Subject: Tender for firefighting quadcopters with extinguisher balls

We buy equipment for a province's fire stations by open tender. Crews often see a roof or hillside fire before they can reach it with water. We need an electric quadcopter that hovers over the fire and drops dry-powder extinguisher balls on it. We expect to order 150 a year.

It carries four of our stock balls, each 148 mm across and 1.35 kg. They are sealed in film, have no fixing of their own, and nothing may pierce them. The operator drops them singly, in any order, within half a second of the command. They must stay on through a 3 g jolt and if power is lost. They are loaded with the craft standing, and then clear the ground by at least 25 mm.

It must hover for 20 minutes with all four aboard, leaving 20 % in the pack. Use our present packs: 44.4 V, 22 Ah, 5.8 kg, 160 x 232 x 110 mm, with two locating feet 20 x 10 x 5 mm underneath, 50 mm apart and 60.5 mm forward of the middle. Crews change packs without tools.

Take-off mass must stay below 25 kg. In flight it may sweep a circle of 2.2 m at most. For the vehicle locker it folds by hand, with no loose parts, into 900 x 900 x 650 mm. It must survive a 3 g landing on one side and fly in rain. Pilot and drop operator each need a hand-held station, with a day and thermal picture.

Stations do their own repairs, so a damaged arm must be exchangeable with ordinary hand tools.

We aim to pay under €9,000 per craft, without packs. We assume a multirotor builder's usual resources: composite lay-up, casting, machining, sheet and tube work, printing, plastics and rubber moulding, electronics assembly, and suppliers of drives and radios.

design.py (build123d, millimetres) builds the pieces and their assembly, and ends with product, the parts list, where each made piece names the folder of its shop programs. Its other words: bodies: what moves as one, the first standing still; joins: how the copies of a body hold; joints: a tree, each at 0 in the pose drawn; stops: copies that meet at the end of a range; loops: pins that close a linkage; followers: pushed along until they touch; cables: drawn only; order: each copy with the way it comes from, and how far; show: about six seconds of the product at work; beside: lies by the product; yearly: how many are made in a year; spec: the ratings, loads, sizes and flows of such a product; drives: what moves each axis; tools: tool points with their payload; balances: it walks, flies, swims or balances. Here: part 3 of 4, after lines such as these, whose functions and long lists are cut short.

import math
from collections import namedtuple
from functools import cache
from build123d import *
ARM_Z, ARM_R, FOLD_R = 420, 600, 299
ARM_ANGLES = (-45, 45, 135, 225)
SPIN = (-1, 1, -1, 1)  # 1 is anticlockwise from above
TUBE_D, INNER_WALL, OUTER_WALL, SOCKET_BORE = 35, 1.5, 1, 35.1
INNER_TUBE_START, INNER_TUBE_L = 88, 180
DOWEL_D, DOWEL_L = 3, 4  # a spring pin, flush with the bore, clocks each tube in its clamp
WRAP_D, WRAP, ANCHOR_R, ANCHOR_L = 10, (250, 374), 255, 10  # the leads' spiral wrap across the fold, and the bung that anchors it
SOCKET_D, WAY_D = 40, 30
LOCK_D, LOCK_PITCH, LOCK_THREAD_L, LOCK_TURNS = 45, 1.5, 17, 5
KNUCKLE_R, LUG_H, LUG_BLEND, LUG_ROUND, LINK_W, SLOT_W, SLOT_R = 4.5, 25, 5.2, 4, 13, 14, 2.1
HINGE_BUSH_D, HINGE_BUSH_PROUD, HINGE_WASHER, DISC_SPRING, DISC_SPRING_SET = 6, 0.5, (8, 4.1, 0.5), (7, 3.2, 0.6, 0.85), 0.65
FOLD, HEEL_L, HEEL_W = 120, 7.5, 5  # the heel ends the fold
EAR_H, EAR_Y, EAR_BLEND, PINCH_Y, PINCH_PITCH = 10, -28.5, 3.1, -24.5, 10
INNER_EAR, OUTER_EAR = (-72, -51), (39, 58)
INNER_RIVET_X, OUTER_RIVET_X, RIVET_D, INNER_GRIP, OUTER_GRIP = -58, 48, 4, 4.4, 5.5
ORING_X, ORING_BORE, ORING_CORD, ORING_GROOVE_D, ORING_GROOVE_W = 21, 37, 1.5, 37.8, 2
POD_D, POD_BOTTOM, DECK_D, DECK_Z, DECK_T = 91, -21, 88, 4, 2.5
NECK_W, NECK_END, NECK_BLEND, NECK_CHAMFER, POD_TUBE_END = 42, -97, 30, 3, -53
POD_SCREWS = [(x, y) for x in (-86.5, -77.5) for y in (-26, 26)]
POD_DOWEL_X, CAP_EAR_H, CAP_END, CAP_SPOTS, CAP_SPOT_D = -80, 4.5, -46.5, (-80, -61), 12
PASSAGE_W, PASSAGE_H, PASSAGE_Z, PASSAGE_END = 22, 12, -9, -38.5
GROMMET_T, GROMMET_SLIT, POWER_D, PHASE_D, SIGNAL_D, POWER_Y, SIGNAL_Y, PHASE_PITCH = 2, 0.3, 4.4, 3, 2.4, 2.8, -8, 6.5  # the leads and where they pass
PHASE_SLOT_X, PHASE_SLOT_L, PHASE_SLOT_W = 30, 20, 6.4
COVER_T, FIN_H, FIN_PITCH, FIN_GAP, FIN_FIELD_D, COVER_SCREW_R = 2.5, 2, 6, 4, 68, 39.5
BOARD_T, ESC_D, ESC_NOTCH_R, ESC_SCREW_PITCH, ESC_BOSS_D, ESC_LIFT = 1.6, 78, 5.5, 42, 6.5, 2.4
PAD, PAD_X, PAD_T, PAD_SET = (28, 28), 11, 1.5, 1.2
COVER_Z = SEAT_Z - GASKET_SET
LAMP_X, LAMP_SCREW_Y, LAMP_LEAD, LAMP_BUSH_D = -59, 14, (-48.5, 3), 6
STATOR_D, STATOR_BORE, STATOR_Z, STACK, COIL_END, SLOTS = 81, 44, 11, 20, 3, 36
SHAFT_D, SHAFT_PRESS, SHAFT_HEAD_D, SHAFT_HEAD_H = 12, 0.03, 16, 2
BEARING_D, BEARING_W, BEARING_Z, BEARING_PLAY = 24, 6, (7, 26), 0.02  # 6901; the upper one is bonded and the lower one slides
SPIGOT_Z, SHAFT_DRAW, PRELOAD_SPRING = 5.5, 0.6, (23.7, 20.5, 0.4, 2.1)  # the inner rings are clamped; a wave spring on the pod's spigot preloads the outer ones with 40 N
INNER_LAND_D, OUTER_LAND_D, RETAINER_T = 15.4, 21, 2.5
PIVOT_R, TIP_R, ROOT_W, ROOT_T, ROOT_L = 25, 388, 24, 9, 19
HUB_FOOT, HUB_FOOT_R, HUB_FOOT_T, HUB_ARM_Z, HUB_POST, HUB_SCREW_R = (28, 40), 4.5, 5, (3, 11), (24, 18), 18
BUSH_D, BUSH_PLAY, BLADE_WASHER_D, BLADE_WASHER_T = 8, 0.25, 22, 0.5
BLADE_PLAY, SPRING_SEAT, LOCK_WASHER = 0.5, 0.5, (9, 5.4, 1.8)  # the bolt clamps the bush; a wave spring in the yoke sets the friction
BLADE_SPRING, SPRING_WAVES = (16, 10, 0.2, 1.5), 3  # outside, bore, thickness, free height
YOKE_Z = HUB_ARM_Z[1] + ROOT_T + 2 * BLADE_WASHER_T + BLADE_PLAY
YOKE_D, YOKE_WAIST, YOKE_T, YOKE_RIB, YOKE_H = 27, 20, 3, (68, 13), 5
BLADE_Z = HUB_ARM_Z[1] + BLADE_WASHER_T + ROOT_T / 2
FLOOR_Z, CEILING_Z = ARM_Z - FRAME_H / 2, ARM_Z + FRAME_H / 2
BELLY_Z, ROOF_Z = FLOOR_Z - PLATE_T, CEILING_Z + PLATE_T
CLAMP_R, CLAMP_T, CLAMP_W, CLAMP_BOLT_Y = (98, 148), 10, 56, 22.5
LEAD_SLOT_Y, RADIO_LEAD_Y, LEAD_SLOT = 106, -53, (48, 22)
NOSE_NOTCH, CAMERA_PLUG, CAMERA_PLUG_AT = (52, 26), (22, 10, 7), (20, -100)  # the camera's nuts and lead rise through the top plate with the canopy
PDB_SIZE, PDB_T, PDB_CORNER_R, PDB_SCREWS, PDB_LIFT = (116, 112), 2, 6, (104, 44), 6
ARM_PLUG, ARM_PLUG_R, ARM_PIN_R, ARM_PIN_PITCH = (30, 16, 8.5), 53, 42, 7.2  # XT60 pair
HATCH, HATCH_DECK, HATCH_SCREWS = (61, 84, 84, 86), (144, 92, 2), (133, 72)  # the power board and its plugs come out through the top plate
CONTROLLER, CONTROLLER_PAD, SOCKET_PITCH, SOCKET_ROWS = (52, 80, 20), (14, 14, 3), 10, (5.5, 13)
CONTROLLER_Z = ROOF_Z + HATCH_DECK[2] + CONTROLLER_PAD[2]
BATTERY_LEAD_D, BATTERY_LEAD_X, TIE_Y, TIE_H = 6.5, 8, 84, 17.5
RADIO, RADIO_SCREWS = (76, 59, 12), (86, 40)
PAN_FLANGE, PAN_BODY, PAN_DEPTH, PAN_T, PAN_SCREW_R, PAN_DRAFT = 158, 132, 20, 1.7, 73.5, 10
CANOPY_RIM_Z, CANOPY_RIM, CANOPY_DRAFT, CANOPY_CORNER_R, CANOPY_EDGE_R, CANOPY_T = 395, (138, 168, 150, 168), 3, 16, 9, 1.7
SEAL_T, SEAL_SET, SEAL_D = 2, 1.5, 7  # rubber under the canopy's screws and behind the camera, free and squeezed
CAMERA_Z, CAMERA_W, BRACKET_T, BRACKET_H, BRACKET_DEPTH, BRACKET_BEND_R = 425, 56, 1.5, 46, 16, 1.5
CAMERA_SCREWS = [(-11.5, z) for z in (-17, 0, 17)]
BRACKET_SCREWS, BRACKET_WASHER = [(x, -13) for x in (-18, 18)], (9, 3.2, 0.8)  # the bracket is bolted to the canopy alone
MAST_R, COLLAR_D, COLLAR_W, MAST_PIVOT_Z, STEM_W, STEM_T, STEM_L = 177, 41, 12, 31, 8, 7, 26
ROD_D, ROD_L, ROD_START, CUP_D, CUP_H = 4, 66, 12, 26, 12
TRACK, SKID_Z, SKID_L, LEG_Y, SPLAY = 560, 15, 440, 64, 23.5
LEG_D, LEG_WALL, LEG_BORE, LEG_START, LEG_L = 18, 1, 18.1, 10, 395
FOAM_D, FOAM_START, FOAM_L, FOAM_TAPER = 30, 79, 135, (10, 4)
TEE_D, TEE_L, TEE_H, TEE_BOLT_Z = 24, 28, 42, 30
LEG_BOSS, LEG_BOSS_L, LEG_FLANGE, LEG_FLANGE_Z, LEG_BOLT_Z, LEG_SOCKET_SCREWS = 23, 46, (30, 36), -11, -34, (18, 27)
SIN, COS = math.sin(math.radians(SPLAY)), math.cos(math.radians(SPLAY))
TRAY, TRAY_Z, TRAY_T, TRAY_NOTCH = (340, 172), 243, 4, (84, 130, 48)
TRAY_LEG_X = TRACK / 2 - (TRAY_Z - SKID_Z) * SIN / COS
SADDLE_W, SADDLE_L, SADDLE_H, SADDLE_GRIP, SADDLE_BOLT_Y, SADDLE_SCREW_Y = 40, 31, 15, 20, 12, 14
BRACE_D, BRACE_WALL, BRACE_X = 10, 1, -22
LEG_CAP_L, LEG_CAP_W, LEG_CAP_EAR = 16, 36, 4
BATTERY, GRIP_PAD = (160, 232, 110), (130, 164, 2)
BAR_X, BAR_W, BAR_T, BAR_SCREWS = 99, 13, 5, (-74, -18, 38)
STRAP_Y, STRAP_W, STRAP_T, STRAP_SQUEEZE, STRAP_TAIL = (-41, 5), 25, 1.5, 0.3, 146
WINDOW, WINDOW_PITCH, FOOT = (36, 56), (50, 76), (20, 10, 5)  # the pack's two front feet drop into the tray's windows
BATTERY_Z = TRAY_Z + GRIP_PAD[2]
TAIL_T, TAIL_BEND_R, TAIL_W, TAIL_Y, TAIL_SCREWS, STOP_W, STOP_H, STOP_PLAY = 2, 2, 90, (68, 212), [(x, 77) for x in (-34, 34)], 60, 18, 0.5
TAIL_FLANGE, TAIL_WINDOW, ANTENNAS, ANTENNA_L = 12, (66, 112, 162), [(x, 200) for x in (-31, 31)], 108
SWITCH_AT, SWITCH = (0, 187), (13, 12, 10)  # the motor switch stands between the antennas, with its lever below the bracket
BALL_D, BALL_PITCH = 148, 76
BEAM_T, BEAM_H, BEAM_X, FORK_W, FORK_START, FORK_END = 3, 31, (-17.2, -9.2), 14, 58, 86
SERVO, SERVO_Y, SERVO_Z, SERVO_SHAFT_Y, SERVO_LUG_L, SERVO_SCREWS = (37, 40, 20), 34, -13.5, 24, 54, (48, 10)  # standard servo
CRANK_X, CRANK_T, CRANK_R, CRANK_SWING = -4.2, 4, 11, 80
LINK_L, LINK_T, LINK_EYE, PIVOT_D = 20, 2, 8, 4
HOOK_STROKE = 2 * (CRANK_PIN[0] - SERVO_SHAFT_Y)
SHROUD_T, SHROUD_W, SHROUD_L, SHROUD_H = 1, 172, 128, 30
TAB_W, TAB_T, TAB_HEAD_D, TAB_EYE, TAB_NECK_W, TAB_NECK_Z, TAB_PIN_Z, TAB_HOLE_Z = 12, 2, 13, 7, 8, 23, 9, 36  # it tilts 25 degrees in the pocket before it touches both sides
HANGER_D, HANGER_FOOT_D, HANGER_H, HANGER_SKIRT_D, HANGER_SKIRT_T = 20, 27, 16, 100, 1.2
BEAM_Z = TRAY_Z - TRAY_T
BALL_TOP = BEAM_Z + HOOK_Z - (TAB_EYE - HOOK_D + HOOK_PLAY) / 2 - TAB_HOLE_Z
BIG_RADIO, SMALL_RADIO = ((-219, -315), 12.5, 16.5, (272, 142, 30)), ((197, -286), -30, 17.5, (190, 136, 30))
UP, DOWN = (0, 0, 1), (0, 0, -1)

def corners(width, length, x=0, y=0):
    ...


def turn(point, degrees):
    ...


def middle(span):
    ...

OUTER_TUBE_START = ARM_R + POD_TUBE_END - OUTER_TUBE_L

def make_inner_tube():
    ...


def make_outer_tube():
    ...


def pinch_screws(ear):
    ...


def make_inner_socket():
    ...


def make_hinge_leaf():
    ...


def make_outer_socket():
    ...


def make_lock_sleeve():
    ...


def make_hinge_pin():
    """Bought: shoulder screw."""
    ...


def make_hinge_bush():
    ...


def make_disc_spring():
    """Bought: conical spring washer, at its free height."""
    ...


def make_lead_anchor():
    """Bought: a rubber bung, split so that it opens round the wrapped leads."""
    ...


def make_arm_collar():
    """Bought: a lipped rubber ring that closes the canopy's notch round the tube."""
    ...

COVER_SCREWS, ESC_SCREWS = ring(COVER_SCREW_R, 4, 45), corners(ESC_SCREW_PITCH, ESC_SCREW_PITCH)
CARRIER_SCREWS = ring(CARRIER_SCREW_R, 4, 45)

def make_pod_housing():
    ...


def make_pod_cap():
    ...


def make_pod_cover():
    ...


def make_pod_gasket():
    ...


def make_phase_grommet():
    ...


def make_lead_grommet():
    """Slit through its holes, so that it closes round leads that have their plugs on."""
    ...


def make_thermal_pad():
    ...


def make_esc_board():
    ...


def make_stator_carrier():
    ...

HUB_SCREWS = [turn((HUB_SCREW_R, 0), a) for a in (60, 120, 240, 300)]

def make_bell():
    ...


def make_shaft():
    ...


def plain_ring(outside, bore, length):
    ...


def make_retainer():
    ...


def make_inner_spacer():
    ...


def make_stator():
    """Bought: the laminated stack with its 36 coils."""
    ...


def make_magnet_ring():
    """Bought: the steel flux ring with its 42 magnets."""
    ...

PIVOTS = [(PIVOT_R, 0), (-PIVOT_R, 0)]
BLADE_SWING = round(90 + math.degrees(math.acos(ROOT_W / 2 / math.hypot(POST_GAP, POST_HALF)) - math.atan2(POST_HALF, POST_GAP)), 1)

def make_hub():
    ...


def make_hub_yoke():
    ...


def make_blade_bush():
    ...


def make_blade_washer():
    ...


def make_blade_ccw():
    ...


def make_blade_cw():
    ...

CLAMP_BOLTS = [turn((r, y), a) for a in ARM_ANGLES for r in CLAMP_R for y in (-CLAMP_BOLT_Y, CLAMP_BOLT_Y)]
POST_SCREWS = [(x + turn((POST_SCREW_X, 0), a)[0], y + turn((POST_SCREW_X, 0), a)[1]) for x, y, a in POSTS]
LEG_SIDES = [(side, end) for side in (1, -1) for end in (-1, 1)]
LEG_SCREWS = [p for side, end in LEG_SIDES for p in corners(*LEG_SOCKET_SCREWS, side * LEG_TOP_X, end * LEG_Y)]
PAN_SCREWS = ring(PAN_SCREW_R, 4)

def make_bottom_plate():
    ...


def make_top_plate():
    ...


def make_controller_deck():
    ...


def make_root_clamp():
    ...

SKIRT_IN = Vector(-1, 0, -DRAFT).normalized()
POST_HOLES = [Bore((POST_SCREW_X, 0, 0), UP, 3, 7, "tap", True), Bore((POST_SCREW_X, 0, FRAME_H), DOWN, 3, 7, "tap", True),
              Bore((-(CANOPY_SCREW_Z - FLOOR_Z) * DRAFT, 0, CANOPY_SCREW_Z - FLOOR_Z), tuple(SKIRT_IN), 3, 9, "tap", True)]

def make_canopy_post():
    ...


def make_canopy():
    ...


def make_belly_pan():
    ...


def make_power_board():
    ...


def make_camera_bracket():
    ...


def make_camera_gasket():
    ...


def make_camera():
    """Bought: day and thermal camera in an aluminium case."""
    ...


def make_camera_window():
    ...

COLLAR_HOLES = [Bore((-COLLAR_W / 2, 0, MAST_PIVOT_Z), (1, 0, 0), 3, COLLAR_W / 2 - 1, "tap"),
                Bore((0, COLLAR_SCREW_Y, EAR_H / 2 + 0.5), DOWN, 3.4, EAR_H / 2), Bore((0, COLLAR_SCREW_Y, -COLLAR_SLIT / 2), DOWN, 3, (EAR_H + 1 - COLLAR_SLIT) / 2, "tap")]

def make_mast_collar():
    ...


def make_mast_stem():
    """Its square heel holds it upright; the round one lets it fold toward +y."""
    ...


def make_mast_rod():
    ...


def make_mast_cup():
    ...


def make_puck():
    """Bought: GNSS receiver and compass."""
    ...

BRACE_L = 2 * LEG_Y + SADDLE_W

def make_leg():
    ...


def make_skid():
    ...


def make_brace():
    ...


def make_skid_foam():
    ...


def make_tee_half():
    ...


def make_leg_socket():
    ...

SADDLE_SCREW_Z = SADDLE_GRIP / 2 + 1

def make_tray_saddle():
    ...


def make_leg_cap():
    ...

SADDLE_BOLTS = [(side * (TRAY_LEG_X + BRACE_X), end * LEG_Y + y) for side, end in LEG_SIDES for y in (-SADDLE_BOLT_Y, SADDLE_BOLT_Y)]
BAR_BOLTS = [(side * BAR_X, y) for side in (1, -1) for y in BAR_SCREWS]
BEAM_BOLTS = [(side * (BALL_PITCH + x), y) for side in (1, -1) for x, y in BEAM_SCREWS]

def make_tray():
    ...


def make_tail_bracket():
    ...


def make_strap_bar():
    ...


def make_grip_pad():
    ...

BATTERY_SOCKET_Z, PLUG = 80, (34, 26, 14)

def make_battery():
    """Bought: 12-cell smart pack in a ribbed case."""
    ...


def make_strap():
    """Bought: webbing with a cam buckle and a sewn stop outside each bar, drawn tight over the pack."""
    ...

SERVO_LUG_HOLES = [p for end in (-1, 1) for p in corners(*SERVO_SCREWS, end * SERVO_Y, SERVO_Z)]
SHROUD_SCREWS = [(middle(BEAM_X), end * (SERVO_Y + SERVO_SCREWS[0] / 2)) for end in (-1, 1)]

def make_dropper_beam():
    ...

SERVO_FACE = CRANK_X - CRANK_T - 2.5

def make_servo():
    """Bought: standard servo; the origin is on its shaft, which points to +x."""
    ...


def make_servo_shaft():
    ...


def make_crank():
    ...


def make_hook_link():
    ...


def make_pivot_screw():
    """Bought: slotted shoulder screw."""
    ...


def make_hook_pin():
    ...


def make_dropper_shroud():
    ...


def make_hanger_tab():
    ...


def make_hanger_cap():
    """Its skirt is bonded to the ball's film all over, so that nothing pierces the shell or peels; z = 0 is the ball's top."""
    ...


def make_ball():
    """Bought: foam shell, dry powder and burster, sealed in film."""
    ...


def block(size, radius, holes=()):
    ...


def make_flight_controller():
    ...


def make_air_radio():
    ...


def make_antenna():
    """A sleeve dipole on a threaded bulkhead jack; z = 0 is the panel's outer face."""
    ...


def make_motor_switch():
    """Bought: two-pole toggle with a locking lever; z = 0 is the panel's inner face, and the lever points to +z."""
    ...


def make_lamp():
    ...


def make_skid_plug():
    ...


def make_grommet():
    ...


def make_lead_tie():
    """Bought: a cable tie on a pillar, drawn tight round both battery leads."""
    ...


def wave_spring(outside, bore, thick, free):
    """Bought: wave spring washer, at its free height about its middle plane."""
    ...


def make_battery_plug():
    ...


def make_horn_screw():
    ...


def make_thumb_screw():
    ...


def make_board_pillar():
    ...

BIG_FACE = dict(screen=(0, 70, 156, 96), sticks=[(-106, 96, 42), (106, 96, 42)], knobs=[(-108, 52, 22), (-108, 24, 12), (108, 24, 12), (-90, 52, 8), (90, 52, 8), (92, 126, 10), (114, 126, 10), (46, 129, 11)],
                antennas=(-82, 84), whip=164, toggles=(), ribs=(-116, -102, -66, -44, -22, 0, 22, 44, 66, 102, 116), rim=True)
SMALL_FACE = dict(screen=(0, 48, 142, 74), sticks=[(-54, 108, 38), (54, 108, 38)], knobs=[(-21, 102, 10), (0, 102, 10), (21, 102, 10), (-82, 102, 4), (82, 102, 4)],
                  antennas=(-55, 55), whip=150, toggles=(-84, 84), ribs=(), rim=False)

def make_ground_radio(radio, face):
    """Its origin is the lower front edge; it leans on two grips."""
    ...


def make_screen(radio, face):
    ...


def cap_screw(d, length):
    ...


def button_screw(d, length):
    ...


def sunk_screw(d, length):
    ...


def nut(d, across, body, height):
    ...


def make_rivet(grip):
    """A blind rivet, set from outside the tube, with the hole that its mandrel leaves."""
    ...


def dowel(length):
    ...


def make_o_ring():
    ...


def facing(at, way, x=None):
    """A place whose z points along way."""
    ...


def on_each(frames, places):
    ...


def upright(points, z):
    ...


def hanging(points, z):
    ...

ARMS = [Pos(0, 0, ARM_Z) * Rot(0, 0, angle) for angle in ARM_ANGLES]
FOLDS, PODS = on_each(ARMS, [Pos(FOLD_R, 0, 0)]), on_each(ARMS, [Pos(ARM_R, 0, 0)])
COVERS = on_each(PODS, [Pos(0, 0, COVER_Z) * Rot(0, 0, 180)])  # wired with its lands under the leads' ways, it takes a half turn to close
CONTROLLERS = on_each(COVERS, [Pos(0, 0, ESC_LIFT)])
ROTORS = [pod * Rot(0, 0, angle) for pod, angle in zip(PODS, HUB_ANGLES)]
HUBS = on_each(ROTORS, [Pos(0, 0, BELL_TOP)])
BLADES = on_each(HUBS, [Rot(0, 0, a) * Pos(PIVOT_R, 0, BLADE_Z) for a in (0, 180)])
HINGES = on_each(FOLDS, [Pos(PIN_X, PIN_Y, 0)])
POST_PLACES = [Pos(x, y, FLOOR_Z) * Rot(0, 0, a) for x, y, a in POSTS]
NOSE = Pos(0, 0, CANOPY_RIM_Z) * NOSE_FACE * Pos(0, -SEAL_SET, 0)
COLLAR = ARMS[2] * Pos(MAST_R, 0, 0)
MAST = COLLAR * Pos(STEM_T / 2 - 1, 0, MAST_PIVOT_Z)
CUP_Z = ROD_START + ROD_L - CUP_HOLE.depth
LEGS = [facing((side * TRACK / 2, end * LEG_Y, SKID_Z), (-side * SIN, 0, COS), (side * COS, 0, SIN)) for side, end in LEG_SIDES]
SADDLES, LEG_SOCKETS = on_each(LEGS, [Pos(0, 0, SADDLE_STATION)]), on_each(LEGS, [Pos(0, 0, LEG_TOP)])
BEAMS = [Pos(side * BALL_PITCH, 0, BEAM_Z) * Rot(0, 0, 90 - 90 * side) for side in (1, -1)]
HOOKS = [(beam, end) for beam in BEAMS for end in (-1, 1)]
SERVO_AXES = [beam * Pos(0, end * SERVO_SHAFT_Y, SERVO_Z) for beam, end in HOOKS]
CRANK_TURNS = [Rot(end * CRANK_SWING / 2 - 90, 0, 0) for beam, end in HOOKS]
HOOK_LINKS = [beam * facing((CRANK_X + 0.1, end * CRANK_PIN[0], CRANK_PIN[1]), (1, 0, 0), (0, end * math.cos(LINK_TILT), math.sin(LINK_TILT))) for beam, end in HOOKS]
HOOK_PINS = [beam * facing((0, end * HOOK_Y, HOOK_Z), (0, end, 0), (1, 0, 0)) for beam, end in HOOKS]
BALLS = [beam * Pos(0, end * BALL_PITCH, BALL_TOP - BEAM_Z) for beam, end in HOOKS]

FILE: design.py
RADIOS = [Pos(*at, 0) * Rot(0, 0, heading) * Rot(lean, 0, 0) for at, heading, lean, size in (BIG_RADIO, SMALL_RADIO)]
PDB_Z = FLOOR_Z + PDB_LIFT
PAN_Z = BELLY_Z - PAN_DEPTH - PAN_T
TAIL_Z = BEAM_Z - TAIL_T

# Every fastener's place; z points the way it comes from. Screws in tapped holes are set with thread-locker, which no join names
SEATS = {
    "Clamp bolt": upright(CLAMP_BOLTS, ROOF_Z), "Clamp nut": hanging(CLAMP_BOLTS, BELLY_Z),
    "Post screw": hanging(POST_SCREWS, BELLY_Z) + upright(POST_SCREWS, ROOF_Z),
    "Leg socket screw": upright(LEG_SCREWS, FLOOR_Z),
    "Board screw": upright(corners(*PDB_SCREWS), PDB_Z + PDB_T), "Deck screw": upright(corners(*HATCH_SCREWS), ROOF_Z + HATCH_DECK[2]),
    "Radio screw": hanging(corners(*RADIO_SCREWS), BELLY_Z - 2), "Pan screw": hanging(PAN_SCREWS, BELLY_Z - PAN_T), "Tie screw": hanging([(0, TIE_Y)], BELLY_Z),
    "Antenna nut": upright(ANTENNAS, BEAM_Z), "Switch nut": hanging([SWITCH_AT], TAIL_Z), "Tail screw": upright(TAIL_SCREWS, TRAY_Z), "Tail nut": hanging(TAIL_SCREWS, TAIL_Z),
    "Bracket screw": [NOSE * facing((x, -BRACKET_T, z), (0, -1, 0)) for x, z in BRACKET_SCREWS],
    "Bracket nut": [NOSE * facing((x, SEAL_SET + CANOPY_T + BRACKET_WASHER[2], z), (0, 1, 0)) for x, z in BRACKET_SCREWS],
    "Canopy screw": on_each(POST_PLACES[2:], [facing(Vector(POST_HOLES[2].at) - SKIRT_IN * (CANOPY_T + SEAL_SET), -SKIRT_IN)]),
    "Camera screw": [NOSE * facing((side * (CAMERA_W / 2 + BRACKET_T), y, z), (side, 0, 0)) for side in (-1, 1) for y, z in CAMERA_SCREWS],
    "Collar screw": [COLLAR * Pos(*COLLAR_HOLES[1].at)], "Thumb screw": [MAST * facing((STEM_T / 2, 0, 0), (1, 0, 0))],
    "Pinch screw": on_each(FOLDS, upright(pinch_screws(INNER_EAR) + pinch_screws(OUTER_EAR), EAR_H / 2)),
    "Inner rivet": on_each(FOLDS, [Pos(INNER_RIVET_X, 0, SOCKET_D / 2)]), "Outer rivet": on_each(FOLDS, [Pos(OUTER_RIVET_X, 0, SOCKET_D / 2)]),
    "Hinge pin": on_each(HINGES, [Pos(0, 0, LUG_H / 2 + HINGE_BUSH_PROUD)]), "Hinge nut": on_each(HINGES, hanging([(0, 0)], -LUG_H / 2 - DISC_SPRING_SET)),
    "Pod screw": on_each(PODS, upright(POD_SCREWS, CAP_EAR_H)),
    "Motor screw": on_each(PODS, hanging(CARRIER_SCREWS, DECK_Z - DECK_T)),
    "Controller screw": on_each(CONTROLLERS, upright(ESC_SCREWS, BOARD_T)),
    "Cover screw": on_each(PODS, hanging(COVER_SCREWS, COVER_Z - COVER_T)),
    "Lamp screw": on_each(PODS, hanging([(LAMP_X, -LAMP_SCREW_Y), (LAMP_X, LAMP_SCREW_Y)], POD_BOTTOM - 2)),
    "Retainer screw": on_each(ROTORS, hanging([(0, 0)], BEARING_Z[0] - RETAINER_T - LOCK_WASHER[2])),
    "Hub screw": on_each(HUBS, upright(HUB_SCREWS, HUB_FOOT_T)), "Blade bolt": on_each(HUBS, upright(PIVOTS, YOKE_Z + YOKE_H + LOCK_WASHER[2])),
    "Tee bolt": on_each(LEGS, [facing((TEE_D / 2 + 0.5, 0, z), (1, 0, 0)) for z in (0, TEE_BOLT_Z)]),
    "Tee nut": on_each(LEGS, [facing((-TEE_D / 2 - 0.5, 0, z), (-1, 0, 0)) for z in (0, TEE_BOLT_Z)]),
    "Leg bolt": [at * facing((0, side * end * LEG_BOSS / 2, LEG_BOLT_Z), (0, side * end, 0)) for at, (side, end) in zip(LEG_SOCKETS, LEG_SIDES)],
    "Leg nut": [at * facing((0, -side * end * LEG_BOSS / 2, LEG_BOLT_Z), (0, -side * end, 0)) for at, (side, end) in zip(LEG_SOCKETS, LEG_SIDES)],
    "Leg cap screw": on_each(SADDLES, [facing((LEG_CAP_EAR, y, SADDLE_SCREW_Z), (1, 0, 0)) for y in (-SADDLE_SCREW_Y, SADDLE_SCREW_Y)]),

    "Saddle bolt": upright(SADDLE_BOLTS, TRAY_Z + SADDLE_H), "Saddle nut": hanging(SADDLE_BOLTS, BEAM_Z),
    "Bar bolt": upright(BAR_BOLTS, TRAY_Z + BAR_T), "Bar nut": hanging(BAR_BOLTS, BEAM_Z),
    "Beam screw": upright(BEAM_BOLTS, TRAY_Z),
    "Servo screw": on_each(BEAMS, [facing((BEAM_X[0] - 2.5, y, z), (-1, 0, 0)) for y, z in SERVO_LUG_HOLES]),
    "Crank screw": on_each(SERVO_AXES, [facing((CRANK_X, 0, 0), (1, 0, 0))]),
    "Pivot screw": on_each(HOOK_LINKS, [Pos(0, 0, -0.1), Pos(LINK_L, 0, LINK_T + 0.1) * Rot(180, 0, 0)]),
    "Shroud screw": on_each(BEAMS, hanging(SHROUD_SCREWS, -BEAM_H - SHROUD_T)),
}

if __name__ == "__main__":
    def copies(piece, places):
        return [place * piece for place in places]

    nut_m3, nut_m4 = nut(3, 5.5, 2.4, 4), nut(4, 7, 3.2, 5)
    assembly = Compound(children=[
        Pos(0, 0, BELLY_Z) * make_bottom_plate(),  # Bottom plate
        *copies(make_grommet(), upright([(0, LEAD_SLOT_Y), (0, RADIO_LEAD_Y)], BELLY_Z)),  # Grommet
        Pos(0, 0, CEILING_Z) * make_top_plate(),  # Top plate
        *copies(make_root_clamp(), on_each(ARMS, [Pos(r, 0, 0) * Rot(flip, 0, 0) for flip in (180, 0) for r in CLAMP_R])),  # Root clamp
        *copies(dowel(DOWEL_L), [arm * Pos(r, 0, z - DOWEL_L) for arm in ARMS for r, z in ((CLAMP_R[0], INNER_WALL - TUBE_D / 2), (ARM_R + POD_DOWEL_X, OUTER_WALL - TUBE_D / 2))]),  # Tube dowel
        *copies(make_canopy_post(), POST_PLACES),  # Canopy post
        Pos(0, 0, CANOPY_RIM_Z) * make_canopy(),  # Canopy
        *copies(plain_ring(SEAL_D, 3, SEAL_T), on_each(SEATS["Canopy screw"], [Pos(0, 0, -SEAL_T)])),  # Sealing washer
        Pos(0, 0, BELLY_Z) * Rot(180, 0, 0) * make_belly_pan(),  # Belly pan
        Pos(0, 0, PDB_Z) * make_power_board(),  # Power board
        *copies(make_board_pillar(), upright(corners(*PDB_SCREWS), FLOOR_Z)),  # Board pillar
        *copies(block(ARM_PLUG, 1), on_each(ARMS, [Pos(ARM_PLUG_R, 0, PDB_Z + PDB_T - ARM_Z)])),  # Arm plug
        Pos(0, TIE_Y, FLOOR_Z) * make_lead_tie(),  # Lead tie
        Pos(0, 0, ROOF_Z) * make_controller_deck(),  # Controller deck
        *copies(block(CONTROLLER_PAD, 1), upright(corners(32, 60), ROOF_Z + HATCH_DECK[2])),  # Damping pad
        Pos(0, 0, CONTROLLER_Z) * make_flight_controller(),  # Flight controller
        Pos(0, 0, BELLY_Z) * Rot(180, 0, 0) * make_air_radio(),  # Air radio
        *copies(make_antenna(), hanging(ANTENNAS, TAIL_Z)),  # Antenna
        *copies(make_motor_switch(), hanging([SWITCH_AT], BEAM_Z)),  # Motor switch
        NOSE * Pos(0, SEAL_T, 0) * Rot(90, 0, 0) * make_camera_gasket(),  # Camera gasket
        NOSE * make_camera_bracket(),  # Camera bracket
        NOSE * make_camera(),  # Camera
        NOSE * make_camera_window(),  # Camera window
        *copies(plain_ring(*BRACKET_WASHER), on_each(SEATS["Bracket nut"], [Pos(0, 0, -BRACKET_WASHER[2])])),  # Bracket washer
        Pos(*CAMERA_PLUG_AT, ROOF_Z) * block(CAMERA_PLUG, 1),  # Camera plug
        COLLAR * make_mast_collar(),  # Mast collar
        MAST * make_mast_stem(),  # Mast stem
        MAST * Pos(0, 0, ROD_START) * make_mast_rod(),  # Mast rod
        MAST * Pos(0, 0, CUP_Z) * make_mast_cup(),  # Mast cup
        MAST * Pos(0, 0, CUP_Z + CUP_H) * make_puck(),  # GNSS puck
        *copies(make_inner_tube(), on_each(ARMS, [Pos(INNER_TUBE_START, 0, 0)])),  # Inner tube
        *copies(make_arm_collar(), ARMS),  # Arm collar
        *copies(make_lead_anchor(), on_each(ARMS, [Pos(ANCHOR_R, 0, 0)])),  # Lead anchor
        *copies(make_inner_socket(), FOLDS),  # Inner socket
        *copies(make_hinge_leaf(), FOLDS),  # Hinge leaf
        *copies(make_hinge_pin(), SEATS["Hinge pin"]),  # Hinge pin
        *copies(plain_ring(*HINGE_WASHER), on_each(HINGES, [Pos(0, 0, -SLOT_W / 2)])),  # Hinge washer
        *copies(make_hinge_bush(), on_each(HINGES, [Pos(0, 0, LINK_W / 2)])),  # Hinge bush
        *copies(make_disc_spring(), on_each(HINGES, hanging([(0, 0)], -LUG_H / 2))),  # Hinge spring
        *copies(make_lock_sleeve(), FOLDS),  # Lock sleeve
        *copies(make_o_ring(), on_each(FOLDS, [facing((ORING_X, 0, 0), (1, 0, 0))])),  # Sleeve O-ring
        *copies(make_outer_socket(), FOLDS),  # Outer socket
        *copies(make_outer_tube(), on_each(ARMS, [Pos(OUTER_TUBE_START, 0, 0)])),  # Outer tube
        *copies(make_pod_housing(), PODS),  # Pod housing
        *copies(make_pod_cap(), PODS),  # Pod cap
        *copies(make_pod_cover(), COVERS),  # Pod cover
        *copies(make_pod_gasket(), COVERS),  # Pod gasket
        *copies(make_phase_grommet(), on_each(PODS, [Pos(PHASE_SLOT_X, 0, DECK_Z - GROMMET_T)])),  # Phase grommet
        *copies(make_lead_grommet(), on_each(PODS, [facing((POD_TUBE_END, 0, PASSAGE_Z), (1, 0, 0), (0, 1, 0))])),  # Lead grommet
        *copies(make_thermal_pad(), on_each(CONTROLLERS, [Pos(PAD_X, 0, -PAD_SET)])),  # Thermal pad
        *copies(make_esc_board(), CONTROLLERS),  # Motor controller board
        *copies(make_lamp(), on_each(PODS, hanging([(LAMP_X, 0)], POD_BOTTOM))),  # Navigation lamp
        *copies(make_stator_carrier(), PODS),  # Stator carrier
        *copies(make_stator(), on_each(PODS, [Pos(0, 0, STATOR_Z)])),  # Stator
        *copies(plain_ring(BEARING_D, 16.4, BEARING_W), on_each(PODS, [Pos(0, 0, z) for z in BEARING_Z])),  # Bearing outer ring
        *copies(plain_ring(15.8, SHAFT_D, BEARING_W), on_each(ROTORS, [Pos(0, 0, z) for z in BEARING_Z])),  # Bearing inner ring
        *copies(wave_spring(*PRELOAD_SPRING), on_each(PODS, [Pos(0, 0, middle((SPIGOT_Z, BEARING_Z[0])))])),  # Preload spring
        *copies(make_inner_spacer(), on_each(ROTORS, [Pos(0, 0, BEARING_Z[0] + BEARING_W)])),  # Inner spacer
        *copies(make_shaft(), ROTORS),  # Motor shaft
        *copies(make_retainer(), on_each(ROTORS, [Pos(0, 0, BEARING_Z[0] - RETAINER_T)])),  # Shaft retainer
        *copies(make_bell(), ROTORS),  # Motor bell
        *copies(make_magnet_ring(), ROTORS),  # Magnet ring
        *copies(make_hub(), HUBS),  # Propeller hub
        *copies(make_hub_yoke(), on_each(HUBS, [Pos(0, 0, YOKE_Z)])),  # Hub yoke
        *copies(make_blade_bush(), on_each(BLADES, [Pos(0, 0, HUB_ARM_Z[1] - BLADE_Z)])),  # Blade bush
        *copies(make_blade_washer(), on_each(BLADES, [Pos(0, 0, HUB_ARM_Z[1] - BLADE_Z), Pos(0, 0, ROOT_T / 2)])),  # Blade washer
        *copies(wave_spring(*BLADE_SPRING), on_each(BLADES, [Pos(0, 0, ROOT_T / 2 + BLADE_WASHER_T + (BLADE_PLAY + SPRING_SEAT) / 2)])),  # Blade spring
        *copies(plain_ring(*LOCK_WASHER), on_each(SEATS["Retainer screw"] + SEATS["Blade bolt"], [Pos(0, 0, -LOCK_WASHER[2])])),  # Lock washer
        *copies(make_blade_cw(), [at for k, at in enumerate(BLADES) if SPIN[k // 2] < 0]),  # Clockwise blade
        *copies(make_blade_ccw(), [at for k, at in enumerate(BLADES) if SPIN[k // 2] > 0]),  # Anticlockwise blade
        *copies(make_leg_socket(), LEG_SOCKETS),  # Leg socket
        *copies(make_leg(), on_each(LEGS, [Pos(0, 0, LEG_START)])),  # Leg
        *copies(make_tee_half(), on_each(LEGS, [Rot(0, 0, 0), Rot(0, 0, 180)])),  # Tee half
        *copies(make_skid(), [facing((side * TRACK / 2, -SKID_L / 2, SKID_Z), (0, 1, 0), (side * COS, 0, SIN)) for side in (1, -1)]),  # Skid
        *copies(make_skid_foam(), [facing((side * TRACK / 2, end * FOAM_START, SKID_Z), (0, end, 0)) for side, end in LEG_SIDES]),  # Skid foam
        *copies(make_skid_plug(), [facing((side * TRACK / 2, end * SKID_L / 2, SKID_Z), (0, end, 0)) for side, end in LEG_SIDES]),  # Skid plug
        *copies(make_tray_saddle(), SADDLES),  # Tray saddle
        *copies(make_leg_cap(), on_each(SADDLES, [Pos(0, 0, SADDLE_SCREW_Z)])),  # Leg cap
        *copies(make_brace(), [facing((side * (TRAY_LEG_X + BRACE_X), -BRACE_L / 2, TRAY_Z + SADDLE_H / 2), (0, 1, 0), (1, 0, 0)) for side in (1, -1)]),  # Leg brace
        Pos(0, 0, BEAM_Z) * make_tray(),  # Tray
        Pos(0, 0, TAIL_Z) * make_tail_bracket(),  # Tail bracket
        Pos(0, 0, TRAY_Z) * make_grip_pad(),  # Grip pad
        *copies(make_strap_bar(), upright([(BAR_X, 0), (-BAR_X, 0)], TRAY_Z)),  # Strap bar
        *copies(make_strap(), upright([(0, y) for y in STRAP_Y], TRAY_Z)),  # Battery strap
        Pos(0, 0, BATTERY_Z) * make_battery(),  # Battery
        Pos(0, BATTERY[1] / 2 - 10 + PLUG[1] / 2, BATTERY_Z + BATTERY_SOCKET_Z - PLUG[2] / 2) * make_battery_plug(),  # Battery plug
        *copies(make_dropper_beam(), BEAMS),  # Dropper beam
        Pos(0, 0, BEAM_Z - BEAM_H - SHROUD_T) * make_dropper_shroud(),  # Dropper shroud
        *copies(make_servo(), [at * Rot(90 - 90 * end, 0, 0) for at, (beam, end) in zip(SERVO_AXES, HOOKS)]),  # Servo
        *copies(make_servo_shaft(), [at * swing for at, swing in zip(SERVO_AXES, CRANK_TURNS)]),  # Servo shaft
        *copies(make_crank(), [at * swing * facing((CRANK_X - CRANK_T, 0, 0), (1, 0, 0), (0, 1, 0)) for at, swing in zip(SERVO_AXES, CRANK_TURNS)]),  # Crank
        *copies(make_hook_link(), HOOK_LINKS),  # Hook link
        *copies(make_hook_pin(), HOOK_PINS),  # Hook pin
        *copies(make_hanger_tab(), on_each(BALLS, [Pos(0, TAB_T / 2, 0) * Rot(90, 0, 0)])),  # Hanger tab
        *copies(make_hanger_cap(), BALLS),  # Hanger cap
        *copies(dowel(HANGER_D), on_each(BALLS, [facing((0, -HANGER_D / 2, TAB_PIN_Z), (0, 1, 0))])),  # Hanger pin
        *copies(make_ball(), on_each(BALLS, [Pos(0, 0, -BALL_D / 2)])),  # Extinguisher ball
        RADIOS[0] * make_ground_radio(BIG_RADIO, BIG_FACE),  # Pilot radio
        RADIOS[0] * make_screen(BIG_RADIO, BIG_FACE),  # Pilot screen
        RADIOS[1] * make_ground_radio(SMALL_RADIO, SMALL_FACE),  # Payload radio
        RADIOS[1] * make_screen(SMALL_RADIO, SMALL_FACE),  # Payload screen
        *copies(cap_screw(4, 55), SEATS["Clamp bolt"]),  # Clamp bolt
        *copies(nut_m4, SEATS["Clamp nut"]),  # Clamp nut
        *copies(button_screw(3, 8), SEATS["Post screw"]),  # Post screw
        *copies(button_screw(3, 8), SEATS["Leg socket screw"]),  # Leg socket screw
        *copies(button_screw(3, 12), SEATS["Board screw"]),  # Board screw
        *copies(button_screw(3, 5), SEATS["Deck screw"]),  # Deck screw
        *copies(button_screw(3, 8), SEATS["Tie screw"]),  # Tie screw
        *copies(button_screw(3, 5), SEATS["Radio screw"]),  # Radio screw
        *copies(button_screw(3, 5), SEATS["Pan screw"]),  # Pan screw
        *copies(nut(6, 10, 3.2, 3.2), SEATS["Antenna nut"]),  # Antenna nut
        *copies(nut(6, 10, 3.2, 3.2), SEATS["Switch nut"]),  # Switch nut
        *copies(button_screw(3, 10), SEATS["Bracket screw"]),  # Bracket screw
        *copies(nut_m3, SEATS["Bracket nut"]),  # Bracket nut
        *copies(button_screw(3, 8), SEATS["Canopy screw"]),  # Canopy screw
        *copies(cap_screw(2.5, 6), SEATS["Camera screw"]),  # Camera screw
        *copies(cap_screw(3, 10), SEATS["Collar screw"]),  # Collar screw
        *copies(make_thumb_screw(), SEATS["Thumb screw"]),  # Thumb screw
        *copies(cap_screw(3, 10), SEATS["Pinch screw"]),  # Pinch screw
        *copies(make_rivet(INNER_GRIP), SEATS["Inner rivet"]),  # Inner rivet
        *copies(make_rivet(OUTER_GRIP), SEATS["Outer rivet"]),  # Outer rivet
        *copies(nut_m3, SEATS["Hinge nut"]),  # Hinge nut
        *copies(cap_screw(3, 12), SEATS["Pod screw"]),  # Pod screw
        *copies(cap_screw(4, 10), SEATS["Motor screw"]),  # Motor screw
        *copies(button_screw(3, 6), SEATS["Controller screw"]),  # Controller screw
        *copies(button_screw(3, 10), SEATS["Cover screw"]),  # Cover screw
        *copies(button_screw(3, 6), SEATS["Lamp screw"]),  # Lamp screw
        *copies(button_screw(5, 12), SEATS["Retainer screw"]),  # Retainer screw
        *copies(cap_screw(3, 10), SEATS["Hub screw"]),  # Hub screw
        *copies(cap_screw(5, 25), SEATS["Blade bolt"]),  # Blade bolt
        *copies(cap_screw(3, 30), SEATS["Tee bolt"]),  # Tee bolt
        *copies(nut_m3, SEATS["Tee nut"]),  # Tee nut
        *copies(cap_screw(3, 30), SEATS["Leg bolt"]),  # Leg bolt
        *copies(nut_m3, SEATS["Leg nut"]),  # Leg nut
        *copies(cap_screw(3, 10), SEATS["Leg cap screw"]),  # Leg cap screw
        *copies(cap_screw(3, 25), SEATS["Saddle bolt"]),  # Saddle bolt
        *copies(nut_m3, SEATS["Saddle nut"]),  # Saddle nut
        *copies(button_screw(4, 16), SEATS["Bar bolt"]),  # Bar bolt
        *copies(nut_m4, SEATS["Bar nut"]),  # Bar nut
        *copies(sunk_screw(4, 12), SEATS["Beam screw"]),  # Beam screw
        *copies(sunk_screw(4, 12), SEATS["Tail screw"]),  # Tail screw
        *copies(nut_m4, SEATS["Tail nut"]),  # Tail nut
        *copies(cap_screw(3, 8), SEATS["Servo screw"]),  # Servo screw
        *copies(make_horn_screw(), SEATS["Crank screw"]),  # Crank screw
        *copies(make_pivot_screw(), SEATS["Pivot screw"]),  # Pivot screw
        *copies(button_screw(3, 6), SEATS["Shroud screw"]),  # Shroud screw
    ])


# ================================================================ Product
def of(piece, k, each=1, first=0, last=None):
    """The copies of a piece that belong to arm, leg or hook k (from 0)."""
    return [f"{piece}-{k * each + n + 1}" for n in range(each)][first:last]


def spot(place, x=0, y=0, z=0):
    return [round(v, 3) for v in (place * Pos(x, y, z)).position]


def way(place, x=0, y=0, z=0):
    return [round(v, 5) for v in ((place * Pos(x, y, z)).position - place.position).normalized()]


def put(names, direction=None, travel=60, **more):
    return {"put": [names] if isinstance(names, str) else names, **({"from": list(direction), "travel": travel} if direction else {}), **more}


def fasten(piece, names=None, travel=32):
    """Steps that drive fasteners home, one for each direction."""
    steps = {}
    for name in names or of(piece, 0, len(SEATS[piece])):
        steps.setdefault(tuple(way(SEATS[piece][int(name.rpartition("-")[2]) - 1], z=1)), []).append(name)
    return [put(batch, direction, travel) for direction, batch in steps.items()]


def fasten_on(piece, k, first=0, last=None, parts=4):
    return fasten(piece, of(piece, k, len(SEATS[piece]) // parts, first, last))


def group(name, *steps):
    return {"group": name, "steps": [one for step in steps for one in (step if isinstance(step, list) else [step])]}


def blade_name(n):
    return f"{'Clockwise' if SPIN[n // 2] < 0 else 'Anticlockwise'} blade-{n // 4 * 2 + n % 2 + 1}"


def arm_groups(k):
    n, out, back = k + 1, way(ARMS[k], x=1), way(ARMS[k], x=-1)
    bearings = [[a, b] for a, b in zip(of("Bearing outer ring", k, 2), of("Bearing inner ring", k, 2))]
    return [
        group(f"rotor {n}", put(f"Motor bell-{n}"), put(f"Motor shaft-{n}", UP), put(f"Magnet ring-{n}", DOWN)),
        group(f"motor {n}", put(f"Stator carrier-{n}"), put(bearings[1], DOWN), put(f"Inner spacer-{n}", DOWN), put(bearings[0], DOWN),
              put(f"Stator-{n}", UP), put(f"@rotor {n}", UP), put(f"Shaft retainer-{n}", DOWN), put(f"Lock washer-{n}", DOWN), fasten_on("Retainer screw", k)),
        group(f"controller {n}", put(f"Pod cover-{n}"), put(f"Pod gasket-{n}", UP), put(f"Thermal pad-{n}", UP), put(f"Motor controller board-{n}", UP), fasten_on("Controller screw", k)),
        group(f"pod {n}", put(f"Pod housing-{n}"), put(of("Tube dowel", k, 2, 1), DOWN), put(f"Phase grommet-{n}", UP), put(f"Preload spring-{n}", UP), put(f"@motor {n}", UP), fasten_on("Motor screw", k),
              put(f"Navigation lamp-{n}", DOWN), fasten_on("Lamp screw", k), put(f"@controller {n}", DOWN), fasten_on("Cover screw", k), put(f"Lead grommet-{n}", back)),
        group(f"outer arm {n}", put(f"Outer socket-{n}"), put(f"Sleeve O-ring-{n}", back), put(f"Lock sleeve-{n}", back), put(f"Hinge leaf-{n}", back), put(f"Outer tube-{n}", out),
              fasten_on("Outer rivet", k), fasten_on("Pinch screw", k, 2), put(f"@pod {n}", DOWN, 80), put(f"Pod cap-{n}", UP), fasten_on("Pod screw", k)),
        group(f"inner arm {n}", put(f"Inner tube-{n}"), put(f"Arm collar-{n}", out, 120), *([put("Mast collar-1", out, 120), fasten("Collar screw")] if n == 3 else []), put(f"Lead anchor-{n}", out),
              put(f"Inner socket-{n}", out), fasten_on("Inner rivet", k), fasten_on("Pinch screw", k, 0, 2)),
    ]


def outer_arm_steps(k):
    n, washers = k + 1, of("Blade washer", k, 4)
    return [put(f"@outer arm {n}", way(ARMS[k], x=1)), put(f"Hinge washer-{n}", way(ARMS[k], y=-1), 20), put(f"Hinge bush-{n}", UP, 20),
            *fasten_on("Hinge pin", k), put(f"Hinge spring-{n}", DOWN, 20), *fasten_on("Hinge nut", k),
            put(f"Propeller hub-{n}", UP), *fasten_on("Hub screw", k), put(of("Blade bush", k, 2), UP), put(washers[::2], UP), put([blade_name(2 * k), blade_name(2 * k + 1)], UP),
            put(washers[1::2], UP), put(of("Blade spring", k, 2), UP), put(f"Hub yoke-{n}", UP), put(of("Lock washer", k + 2, 2), UP), *fasten_on("Blade bolt", k)]


def gear_group(side):
    steps = [put(f"Skid-{side + 1}")]
    for k in (2 * side, 2 * side + 1):
        end, halves = (0, LEG_SIDES[k][1], 0), of("Tee half", k, 2)
        steps += [put(halves[0], way(LEGS[k], x=1)), put(f"Leg-{k + 1}", way(LEGS[k], x=-1)), put(halves[1], way(LEGS[k], x=-1)), fasten_on("Tee bolt", k), fasten_on("Tee nut", k),
                  put(f"Skid foam-{k + 1}", end, 150), put(f"Skid plug-{k + 1}", end)]
    return group(f"gear {side + 1}", *steps)


def beam_groups(side):
    hooks, steps = (2 * side, 2 * side + 1), [put(f"Dropper beam-{side + 1}")]
    out, back = way(BEAMS[side], x=1), way(BEAMS[side], x=-1)
    for k in hooks:
        steps += [put(f"Hook pin-{k + 1}", path=[[30 * v for v in way(HOOK_PINS[k], z=-1)], [30 * v for v in out]]), put(f"Hook link-{k + 1}", DOWN), fasten_on("Pivot screw", k, 1)]
    for k in hooks:
        steps += [put(f"@servo {k + 1}", back), fasten_on("Servo screw", k), fasten_on("Pivot screw", k, 0, 1)]
    servos = [group(f"servo {k + 1}", put([f"Servo-{k + 1}", f"Servo shaft-{k + 1}"]), put(f"Crank-{k + 1}", out), fasten_on("Crank screw", k)) for k in hooks]
    return [*servos, group(f"beam {side + 1}", *steps)]


def ball_steps(k):
    """A ball gets its hanger at the bench. To load it, the servo draws the hook, the tab is pushed home, and the hook shuts."""
    n = k + 1
    return [group(f"hanger {n}", put(f"Hanger cap-{n}"), put(f"Hanger tab-{n}", UP), put(f"Hanger pin-{n}", way(BALLS[k], y=1), 30)),
            group(f"ball {n}", put(f"Extinguisher ball-{n}"), put(f"@hanger {n}", UP)), put(f"@ball {n}", DOWN, 20)]


FOUR = range(4)
bodies, joints, stops, joins = {"frame": []}, [], [], []
for k in FOUR:
    n = k + 1
    bodies[f"arm {n}"] = [f"{piece}-{n}" for piece in ("Hinge leaf", "Outer socket", "Sleeve O-ring", "Outer tube", "Pod housing", "Pod cap", "Pod cover", "Pod gasket", "Thermal pad",
                                                       "Motor controller board", "Navigation lamp", "Stator carrier", "Stator", "Preload spring")]
    bodies[f"arm {n}"] += [f"Outer rivet-{n}", f"Phase grommet-{n}", f"Lead grommet-{n}", *of("Pinch screw", k, 4, 2), *of("Tube dowel", k, 2, 1), *of("Bearing outer ring", k, 2), *of("Lamp screw", k, 2),
                           *(name for piece in ("Pod screw", "Motor screw", "Controller screw", "Cover screw") for name in of(piece, k, 4))]
    bodies[f"sleeve {n}"] = [f"Lock sleeve-{n}"]
    bodies[f"rotor {n}"] = [f"{piece}-{n}" for piece in ("Motor bell", "Motor shaft", "Magnet ring", "Inner spacer", "Shaft retainer", "Retainer screw", "Propeller hub", "Hub yoke")]
    bodies[f"rotor {n}"] += [*of("Bearing inner ring", k, 2), *of("Hub screw", k, 4), *of("Blade bolt", k, 2), *of("Blade bush", k, 2), *of("Blade washer", k, 4), *of("Blade spring", k, 2),
                             f"Lock washer-{n}", *of("Lock washer", k + 2, 2)]
    joints += [
        # The sleeve locks the spread arm; the sprung bush holds it at any other angle
        {"name": f"fold {n}", "type": "hinge", "on": "frame", "moves": f"arm {n}", "at": spot(HINGES[k]), "axis": DOWN, "range": [0, FOLD], "holds_by": [f"Hinge bush-{n}", f"Hinge leaf-{n}"],
         "after": {f"lock {n}": 360 * LOCK_TURNS, f"blade {n}a": 90, f"blade {n}b": -90}},
        # A union nut: the arm carries it, and its hard-anodised, greased thread takes the inner socket on the frame
        {"name": f"lock {n}", "type": "screw", "on": f"arm {n}", "moves": f"sleeve {n}", "at": spot(FOLDS[k]), "axis": way(FOLDS[k], x=1), "pitch": LOCK_PITCH, "range": [0, 360 * LOCK_TURNS], "comes_out": True},
        {"name": f"rotor {n}", "type": "hinge", "on": f"arm {n}", "moves": f"rotor {n}", "at": spot(PODS[k]), "axis": UP}]
    stops += [{"joint": f"fold {n}", "at": angle, "between": [f"Hinge leaf-{n}", f"Inner socket-{n}"]} for angle in (0, FOLD)]
    for j, letter in enumerate("ab"):
        blade = blade_name(2 * k + j)
        bodies[f"blade {n}{letter}"] = [blade]
        joints.append({"name": f"blade {n}{letter}", "type": "hinge", "on": f"rotor {n}", "moves": f"blade {n}{letter}", "at": spot(BLADES[2 * k + j]), "axis": UP,
                       "range": [-BLADE_SWING, BLADE_SWING], "holds_by": [of("Blade washer", k, 4)[2 * j + 1], blade]})
        stops += [{"joint": f"blade {n}{letter}", "at": angle, "between": [blade, f"Propeller hub-{n}"]} for angle in (-BLADE_SWING, BLADE_SWING)]
    joins += [[f"Inner tube-{n}", f"Inner socket-{n}", "clamp"], [f"Outer tube-{n}", f"Outer socket-{n}", "clamp"], [f"Outer tube-{n}", f"Pod cap-{n}", "clamp"],
              [f"Outer tube-{n}", f"Hinge leaf-{n}", "glue"], [f"Phase grommet-{n}", f"Pod housing-{n}", "glue"], [f"Lead grommet-{n}", f"Pod housing-{n}", "glue"],
              *([f"Inner tube-{n}", half, "clamp"] for half in of("Root clamp", k, 4, 2)),
              [f"Tube dowel-{2 * n - 1}", f"Root clamp-{4 * n - 3}", "press"], [f"Tube dowel-{2 * n}", f"Pod housing-{n}", "press"],
              [f"Lead anchor-{n}", f"Inner tube-{n}", "press"], [f"Arm collar-{n}", f"Inner tube-{n}", "glue"], [f"Bearing outer ring-{2 * n}", f"Stator carrier-{n}", "glue"],
              [f"Inner rivet-{n}", f"Inner tube-{n}", "stake"], [f"Outer rivet-{n}", f"Hinge leaf-{n}", "stake"],
              [f"Thermal pad-{n}", f"Pod cover-{n}", "glue"], [f"Stator-{n}", f"Stator carrier-{n}", "glue"], [f"Magnet ring-{n}", f"Motor bell-{n}", "glue"], [f"Motor shaft-{n}", f"Motor bell-{n}", "press"],
              [f"Arm plug-{n}", "Power board-1", "solder"], [f"Damping pad-{n}", "Controller deck-1", "glue"], [f"Damping pad-{n}", "Flight controller-1", "glue"],
              [f"Leg-{n}", f"Leg cap-{n}", "clamp"], [f"Skid foam-{n}", f"Skid-{k // 2 + 1}", "glue"], [f"Skid plug-{n}", f"Skid-{k // 2 + 1}", "press"],
              [f"Hanger cap-{n}", f"Extinguisher ball-{n}", "glue"], [f"Hanger pin-{n}", f"Hanger tab-{n}", "press"]]
    bodies[f"crank {n}"] = [f"Servo shaft-{n}", f"Crank-{n}", f"Crank screw-{n}", f"Pivot screw-{2 * n - 1}"]
    bodies[f"link {n}"] = [f"Hook link-{n}"]
    bodies[f"hook {n}"] = [f"Hook pin-{n}", f"Pivot screw-{2 * n}"]
    bodies[f"ball {n}"] = [f"{piece}-{n}" for piece in ("Hanger tab", "Hanger cap", "Hanger pin", "Extinguisher ball")]
    joints += [
        {"name": f"servo {n}", "type": "hinge", "on": "frame", "moves": f"crank {n}", "at": spot(SERVO_AXES[k], CRANK_X), "axis": way(SERVO_AXES[k], x=-HOOKS[k][1]), "range": [0, CRANK_SWING]},
        {"name": f"link {n}", "type": "hinge", "on": f"crank {n}", "moves": f"link {n}", "at": spot(HOOK_LINKS[k], z=LINK_T / 2), "axis": way(HOOK_LINKS[k], z=1)},
        {"name": f"hook {n}", "type": "slide", "on": "frame", "moves": f"hook {n}", "at": spot(HOOK_PINS[k], z=16), "axis": way(HOOK_PINS[k], z=-1), "range": [0, round(HOOK_STROKE, 2)]},
        {"name": f"drop {n}", "type": "slide", "on": "frame", "moves": f"ball {n}", "at": spot(BALLS[k], z=TAB_HOLE_Z), "axis": DOWN, "range": [0, round(BALL_TOP - BALL_D, 2)], "comes_out": True}]
bodies["mast"] = ["Mast stem-1", "Mast rod-1", "Mast cup-1", "GNSS puck-1"]
joints.append({"name": "mast", "type": "hinge", "on": "frame", "moves": "mast", "at": spot(MAST), "axis": way(MAST, x=-1), "range": [0, 90], "holds_by": ["Mast stem-1", "Mast collar-1"]})
stops += [{"joint": "mast", "at": angle, "between": ["Mast stem-1", "Mast collar-1"]} for angle in (0, 90)]
joins += [["Mast collar-1", "Inner tube-3", "clamp"], ["Mast rod-1", "Mast stem-1", "glue"], ["Mast rod-1", "Mast cup-1", "glue"], ["GNSS puck-1", "Mast cup-1", "glue"],
          *([grommet, "Bottom plate-1", "snap"] for grommet in of("Grommet", 0, 2)), ["Grip pad-1", "Tray-1", "glue"], ["Camera gasket-1", "Camera bracket-1", "glue"],
          ["Camera plug-1", "Top plate-1", "glue"],
          ["Battery plug-1", "Battery-1", "press"],  # its sprung contacts hold it, and a hand pulls it out
          *([f"Battery strap-{n}", "Battery-1", "tie"] for n in (1, 2))]  # each is drawn tight by its cam buckle

order = [
    *(step for k in FOUR for step in arm_groups(k)),
    group("power", put("Power board-1"), put(of("Arm plug", 0, 4), UP)),
    put("Bottom plate-1"), put(of("Grommet", 0, 2), UP, 20), put(of("Leg socket", 0, 4), DOWN), *fasten("Leg socket screw"),
    put("Air radio-1", DOWN), *fasten("Radio screw"), put("Belly pan-1", DOWN), *fasten("Pan screw"), put("Lead tie-1", UP), *fasten("Tie screw"),
    put(of("Canopy post", 0, 8), UP), *fasten("Post screw", of("Post screw", 0, 8)),
    put([name for k in FOUR for name in of("Root clamp", k, 4, 0, 2)], UP), put(of("Tube dowel", 0, 8)[::2], UP),
    *(put(f"@inner arm {k + 1}", UP) for k in FOUR),
    put([name for k in FOUR for name in of("Root clamp", k, 4, 2)], UP), put("Top plate-1", UP),
    *fasten("Clamp bolt", travel=70), *fasten("Clamp nut"), *fasten("Post screw", of("Post screw", 1, 8)),

    put(of("Board pillar", 0, 4), UP), put("@power", UP), *fasten("Board screw"),
    put("Controller deck-1", UP), *fasten("Deck screw"), put(of("Damping pad", 0, 4), UP), put("Flight controller-1", UP), put("Camera plug-1", UP),
    *(step for side in (0, 1) for step in (gear_group(side), put(f"@gear {side + 1}", way(LEGS[2 * side], z=-1)))), *fasten("Leg bolt"), *fasten("Leg nut", travel=12),
    *(step for side in (0, 1) for step in beam_groups(side)),
    group("tray", put("Tray-1"), put("@beam 1", DOWN), put("@beam 2", DOWN), fasten("Beam screw"), put("Dropper shroud-1", DOWN), fasten("Shroud screw"),
          put("Tail bracket-1", DOWN), fasten("Tail screw"), fasten("Tail nut"),
          put(of("Tray saddle", 0, 4), UP), put(of("Leg brace", 0, 2), (0, -1, 0), 180), fasten("Saddle bolt"), fasten("Saddle nut"),
          put("Grip pad-1", UP), put(of("Battery strap", 0, 2), UP), put(of("Strap bar", 0, 2), UP), fasten("Bar bolt"), fasten("Bar nut")),
    put("@tray", path=[[0, 0, -60], [0, -360, 0]]), *(put(f"Leg cap-{k + 1}", way(LEGS[k], x=1)) for k in FOUR), *fasten("Leg cap screw"),
    put(of("Antenna", 0, 2), DOWN, 20), *fasten("Antenna nut"), put("Motor switch-1", UP, 20), *fasten("Switch nut"),
    group("bracket", put("Camera bracket-1"), put("Camera gasket-1", way(NOSE, y=1), 20)),
    group("canopy", put("Canopy-1"), put("@bracket", way(NOSE, y=-1)), fasten("Bracket screw"), put(of("Bracket washer", 0, 2), way(NOSE, y=1), 20), fasten("Bracket nut"),
          put(["Camera-1", "Camera window-1"], way(NOSE, y=-1)), fasten("Camera screw")),
    put("@canopy", UP, 120), *(put(f"Sealing washer-{n}", way(seat, z=1), 20) for n, seat in enumerate(SEATS["Canopy screw"], 1)), *fasten("Canopy screw"),
    group("mast", put("Mast stem-1"), put("Mast rod-1", UP), put("Mast cup-1", UP), put("GNSS puck-1", UP)), put("@mast", UP), *fasten("Thumb screw", travel=14),
    *(step for k in FOUR for step in outer_arm_steps(k)),
    put("Battery-1", path=[[0, 0, FOOT[2] + 0.5], [0, -260, 0]], aside={strap: [0, 0, FOOT[2] + 0.5] for strap in of("Battery strap", 0, 2)}), put("Battery plug-1", (0, 1, 0)),
    *(step for k in FOUR for step in ball_steps(k)),
    put(["Pilot radio-1", "Pilot screen-1"], (0, -1, 0), 200), put(["Payload radio-1", "Payload screen-1"], (0, -1, 0), 200),
]

# Rail          Source                          Feeds
# 44.4 V 220 A  battery, plug, 2 x 8 AWG        power board J1; its outlets J3 to J6 feed the four motor controllers by 2 x 12 AWG: 15 A each in hover, 55 A in a burst
# 3 phases      motor controller, 80 A          its stator, by 3 x 14 AWG through the deck; rotor position is read from the back EMF, and there is no brake
# 12 V 0.5 A    motor controller's converter    its gate drivers and the navigation lamp
# 7.4 V 5 A     power board U1, J7              the flight controller's first servo rail, and from it two hook servos, 2.5 A each when stalled
# 5 V 2 A       power board U2, J8              flight controller, and through it the GNSS puck and, by way of the motor switch, the motor controllers' enable pins; J8 also carries the voltage and current readings
# 12 V 2 A      power board U3, J9              radio, and through it the camera
# 7.4 V 5 A     power board U4, J10             the second servo rail, and the other two hook servos
# Signals: throttle to each motor controller, pulses to each servo, serial lines to radio and puck, video from camera to radio, coax to each antenna.
# The arms have no fuses of their own, as on any multirotor. Each controller reads its bridge's current on a shunt: it holds the winding to 70 A and its supply
# to 55 A, the rotor to 3841 rpm, and stops a blocked motor; at 81 A a comparator turns the bridge off. The pack's fuse takes a short.
# The peak of 5.2 N m is 68 A in the winding, for 30 s on a full pack; at 44.4 V the supply's limit leaves 4.8 N m.
# Stopping: motor stop is a radio command to the flight controller. The motor switch, hard-wired, breaks the 5 V that runs through the motor rail's plus bar
# and a core of each throttle lead to the enable pins of the gate drivers; the servo rails stay live. The battery plug is the only hard isolator.
ESC_SUPPLY, ESC_SIGNAL, ESC_LAMP = [(-32, -4), (-32, 4)], (-26, 13), (-26, -13)  # on the board; plus comes first
ESC_PHASES = [(33, y) for y in (-PHASE_PITCH, 0, PHASE_PITCH)]
PDB_BATTERY, PDB_OUTLETS = [(-BATTERY_LEAD_X, 48), (BATTERY_LEAD_X, 48)], [(x, -50) for x in (-21, -7, 7, 21)]
PDB_TOP = PDB_Z + PDB_T
RED, DARK = "red rubber", "black rubber"


def cable(d, finish, points, start=None, end=None):
    """points: (body, [x, y, z]), or a bare point on the frame; the cable leaves each along the line between its neighbours."""
    points = [p if isinstance(p[0], str) else ("frame", list(p)) for p in points]
    ways = [Vector(*points[min(k + 1, len(points) - 1)][1]) - Vector(*points[max(k - 1, 0)][1]) for k in range(len(points))]
    ways[0], ways[-1] = Vector(*start) if start else ways[0], Vector(*end) if end else ways[-1]
    return {"d": d, "finish": finish, "through": [[body, at, [round(v, 3) for v in w.normalized()]] for (body, at), w in zip(points, ways)]}


def through_arm(k, lie):
    """A lead's way at its place in the bundle: anchored, wrapped across the fold, then in three loose turns that give 75 mm of slack for the 59 by which the fold opens."""
    coil = [(WRAP[1] + 11 * n, *turn(Vector(lie).normalized() * radius, 90 * n)) for n, radius in enumerate((5, 8, 11, 11, 11, 11, 11, 11, 11, 8, 5, 3), 1)]
    return [("frame" if r < FOLD_R else f"arm {k + 1}", spot(ARMS[k], r, y, z)) for r, y, z in [*((r, *lie) for r in (140, 200, WRAP[0], FOLD_R - 20, FOLD_R + 20, WRAP[1])), *coil]]


def in_pod(k, lane, land, height):
    """Across the controller to its far side. That is 60 mm of slack: with the cover a half turn round and lowered, every land and socket lies open."""
    x, y = turn(land, 180)
    return [*((f"arm {k + 1}", spot(PODS[k], along, lane, -7)) for along in (-0.55 * x, 0, 0.4 * x)), (f"arm {k + 1}", spot(CONTROLLERS[k], *land, BOARD_T + height))]


def to_controller(column, row, end, points):
    """From one of the flight controller's sockets down through the hatch; end: -1 at the nose."""
    x, z, out = (column - 1.5) * SOCKET_PITCH, CONTROLLER_Z + SOCKET_ROWS[row], 5 * row
    return [(x, end * 36, z), (x, end * (47 + out), z), (x, end * (58 + out), 444), *points]


cables = []
for k in FOUR:
    arm, out, sx, sy = f"arm {k + 1}", way(ARMS[k], x=1), *(math.copysign(1, v) for v in turn((1, 0), ARM_ANGLES[k]))
    for finish, side, land in zip((RED, DARK), (1, -1), ESC_SUPPLY):
        cables.append(cable(POWER_D, finish, [spot(ARMS[k], ARM_PLUG_R + ARM_PLUG[0] / 2, side * ARM_PIN_PITCH / 2, PDB_TOP + 4.5 - ARM_Z), spot(ARMS[k], 88, side * 3, -7), *through_arm(k, (side * 2.3, -0.8)),
                                          *((arm, spot(PODS[k], along, side * POWER_Y, PASSAGE_Z)) for along in (-66, -56, -44)), *in_pod(k, side * 4, land, POWER_D / 2)], out))
    cables.append(cable(SIGNAL_D, "grey rubber", to_controller(1.5 + 1.5 * sx, 1, sy, [(sx * 20, sy * 58, 432), (sx * 34, sy * 47, 426), spot(ARMS[k], 72, 0, 6), spot(ARMS[k], 88, 0, 5), *through_arm(k, (0, 3)),
                                                                     (arm, spot(PODS[k], -78, -6, -2)), *((arm, spot(PODS[k], along, SIGNAL_Y, PASSAGE_Z)) for along in (-64, -56, -42)), *in_pod(k, -14, ESC_SIGNAL, 5)])))
    cables.append(cable(WRAP_D, "black plastic", [("frame" if r < FOLD_R else arm, spot(ARMS[k], r)) for r in (WRAP[0], FOLD_R - 20, FOLD_R + 20, WRAP[1])]))
    for finish, side, land in zip(("blue rubber", "yellow rubber", "orange rubber"), (1, 0, -1), ESC_PHASES):
        drop = [(PHASE_SLOT_X, side * PHASE_PITCH, STATOR_Z - COIL_END), (PHASE_SLOT_X, side * PHASE_PITCH, 4), (PHASE_SLOT_X - 2.6, side * 7.5, -3.5)]
        cables.append(cable(PHASE_D, finish, [*((arm, spot(PODS[k], *at)) for at in drop), *in_pod(k, side * 9, land, PHASE_D / 2)], DOWN))
    cables.append(cable(1.4, DARK, [*((arm, spot(PODS[k], *at)) for at in ((*LAMP_LEAD, POD_BOTTOM), (*LAMP_LEAD, -18), (*LAMP_LEAD, -15), (-45, 6.5, -11.5), (-38, 9.5, -8))), *in_pod(k, 14, ESC_LAMP, 5)], UP))
    x, y, z = spot(SERVO_AXES[k], SERVO_FACE - SERVO[0], HOOKS[k][1] * 10)
    side, outer = math.copysign(1, x), y > 0
    lane = 14 + 3 * outer
    cables.append(cable(2.4, DARK, to_controller(1.5 + side * (0.5 + outer), 0, 1, [(side * lane, 72, 430), (side * lane, 92, 420), (side * lane, LEAD_SLOT_Y, FLOOR_Z), (side * (lane + 10), 123, 360), (side * (lane + 10), 130, 250),
                                                                                    (side * (lane + 8), 127, 232), (side * lane, 104, z), (side * (lane - 4), 70, z), (side * (lane - 4), y + 16, z), (x, y, z)]), end=(side, 0, 0)))
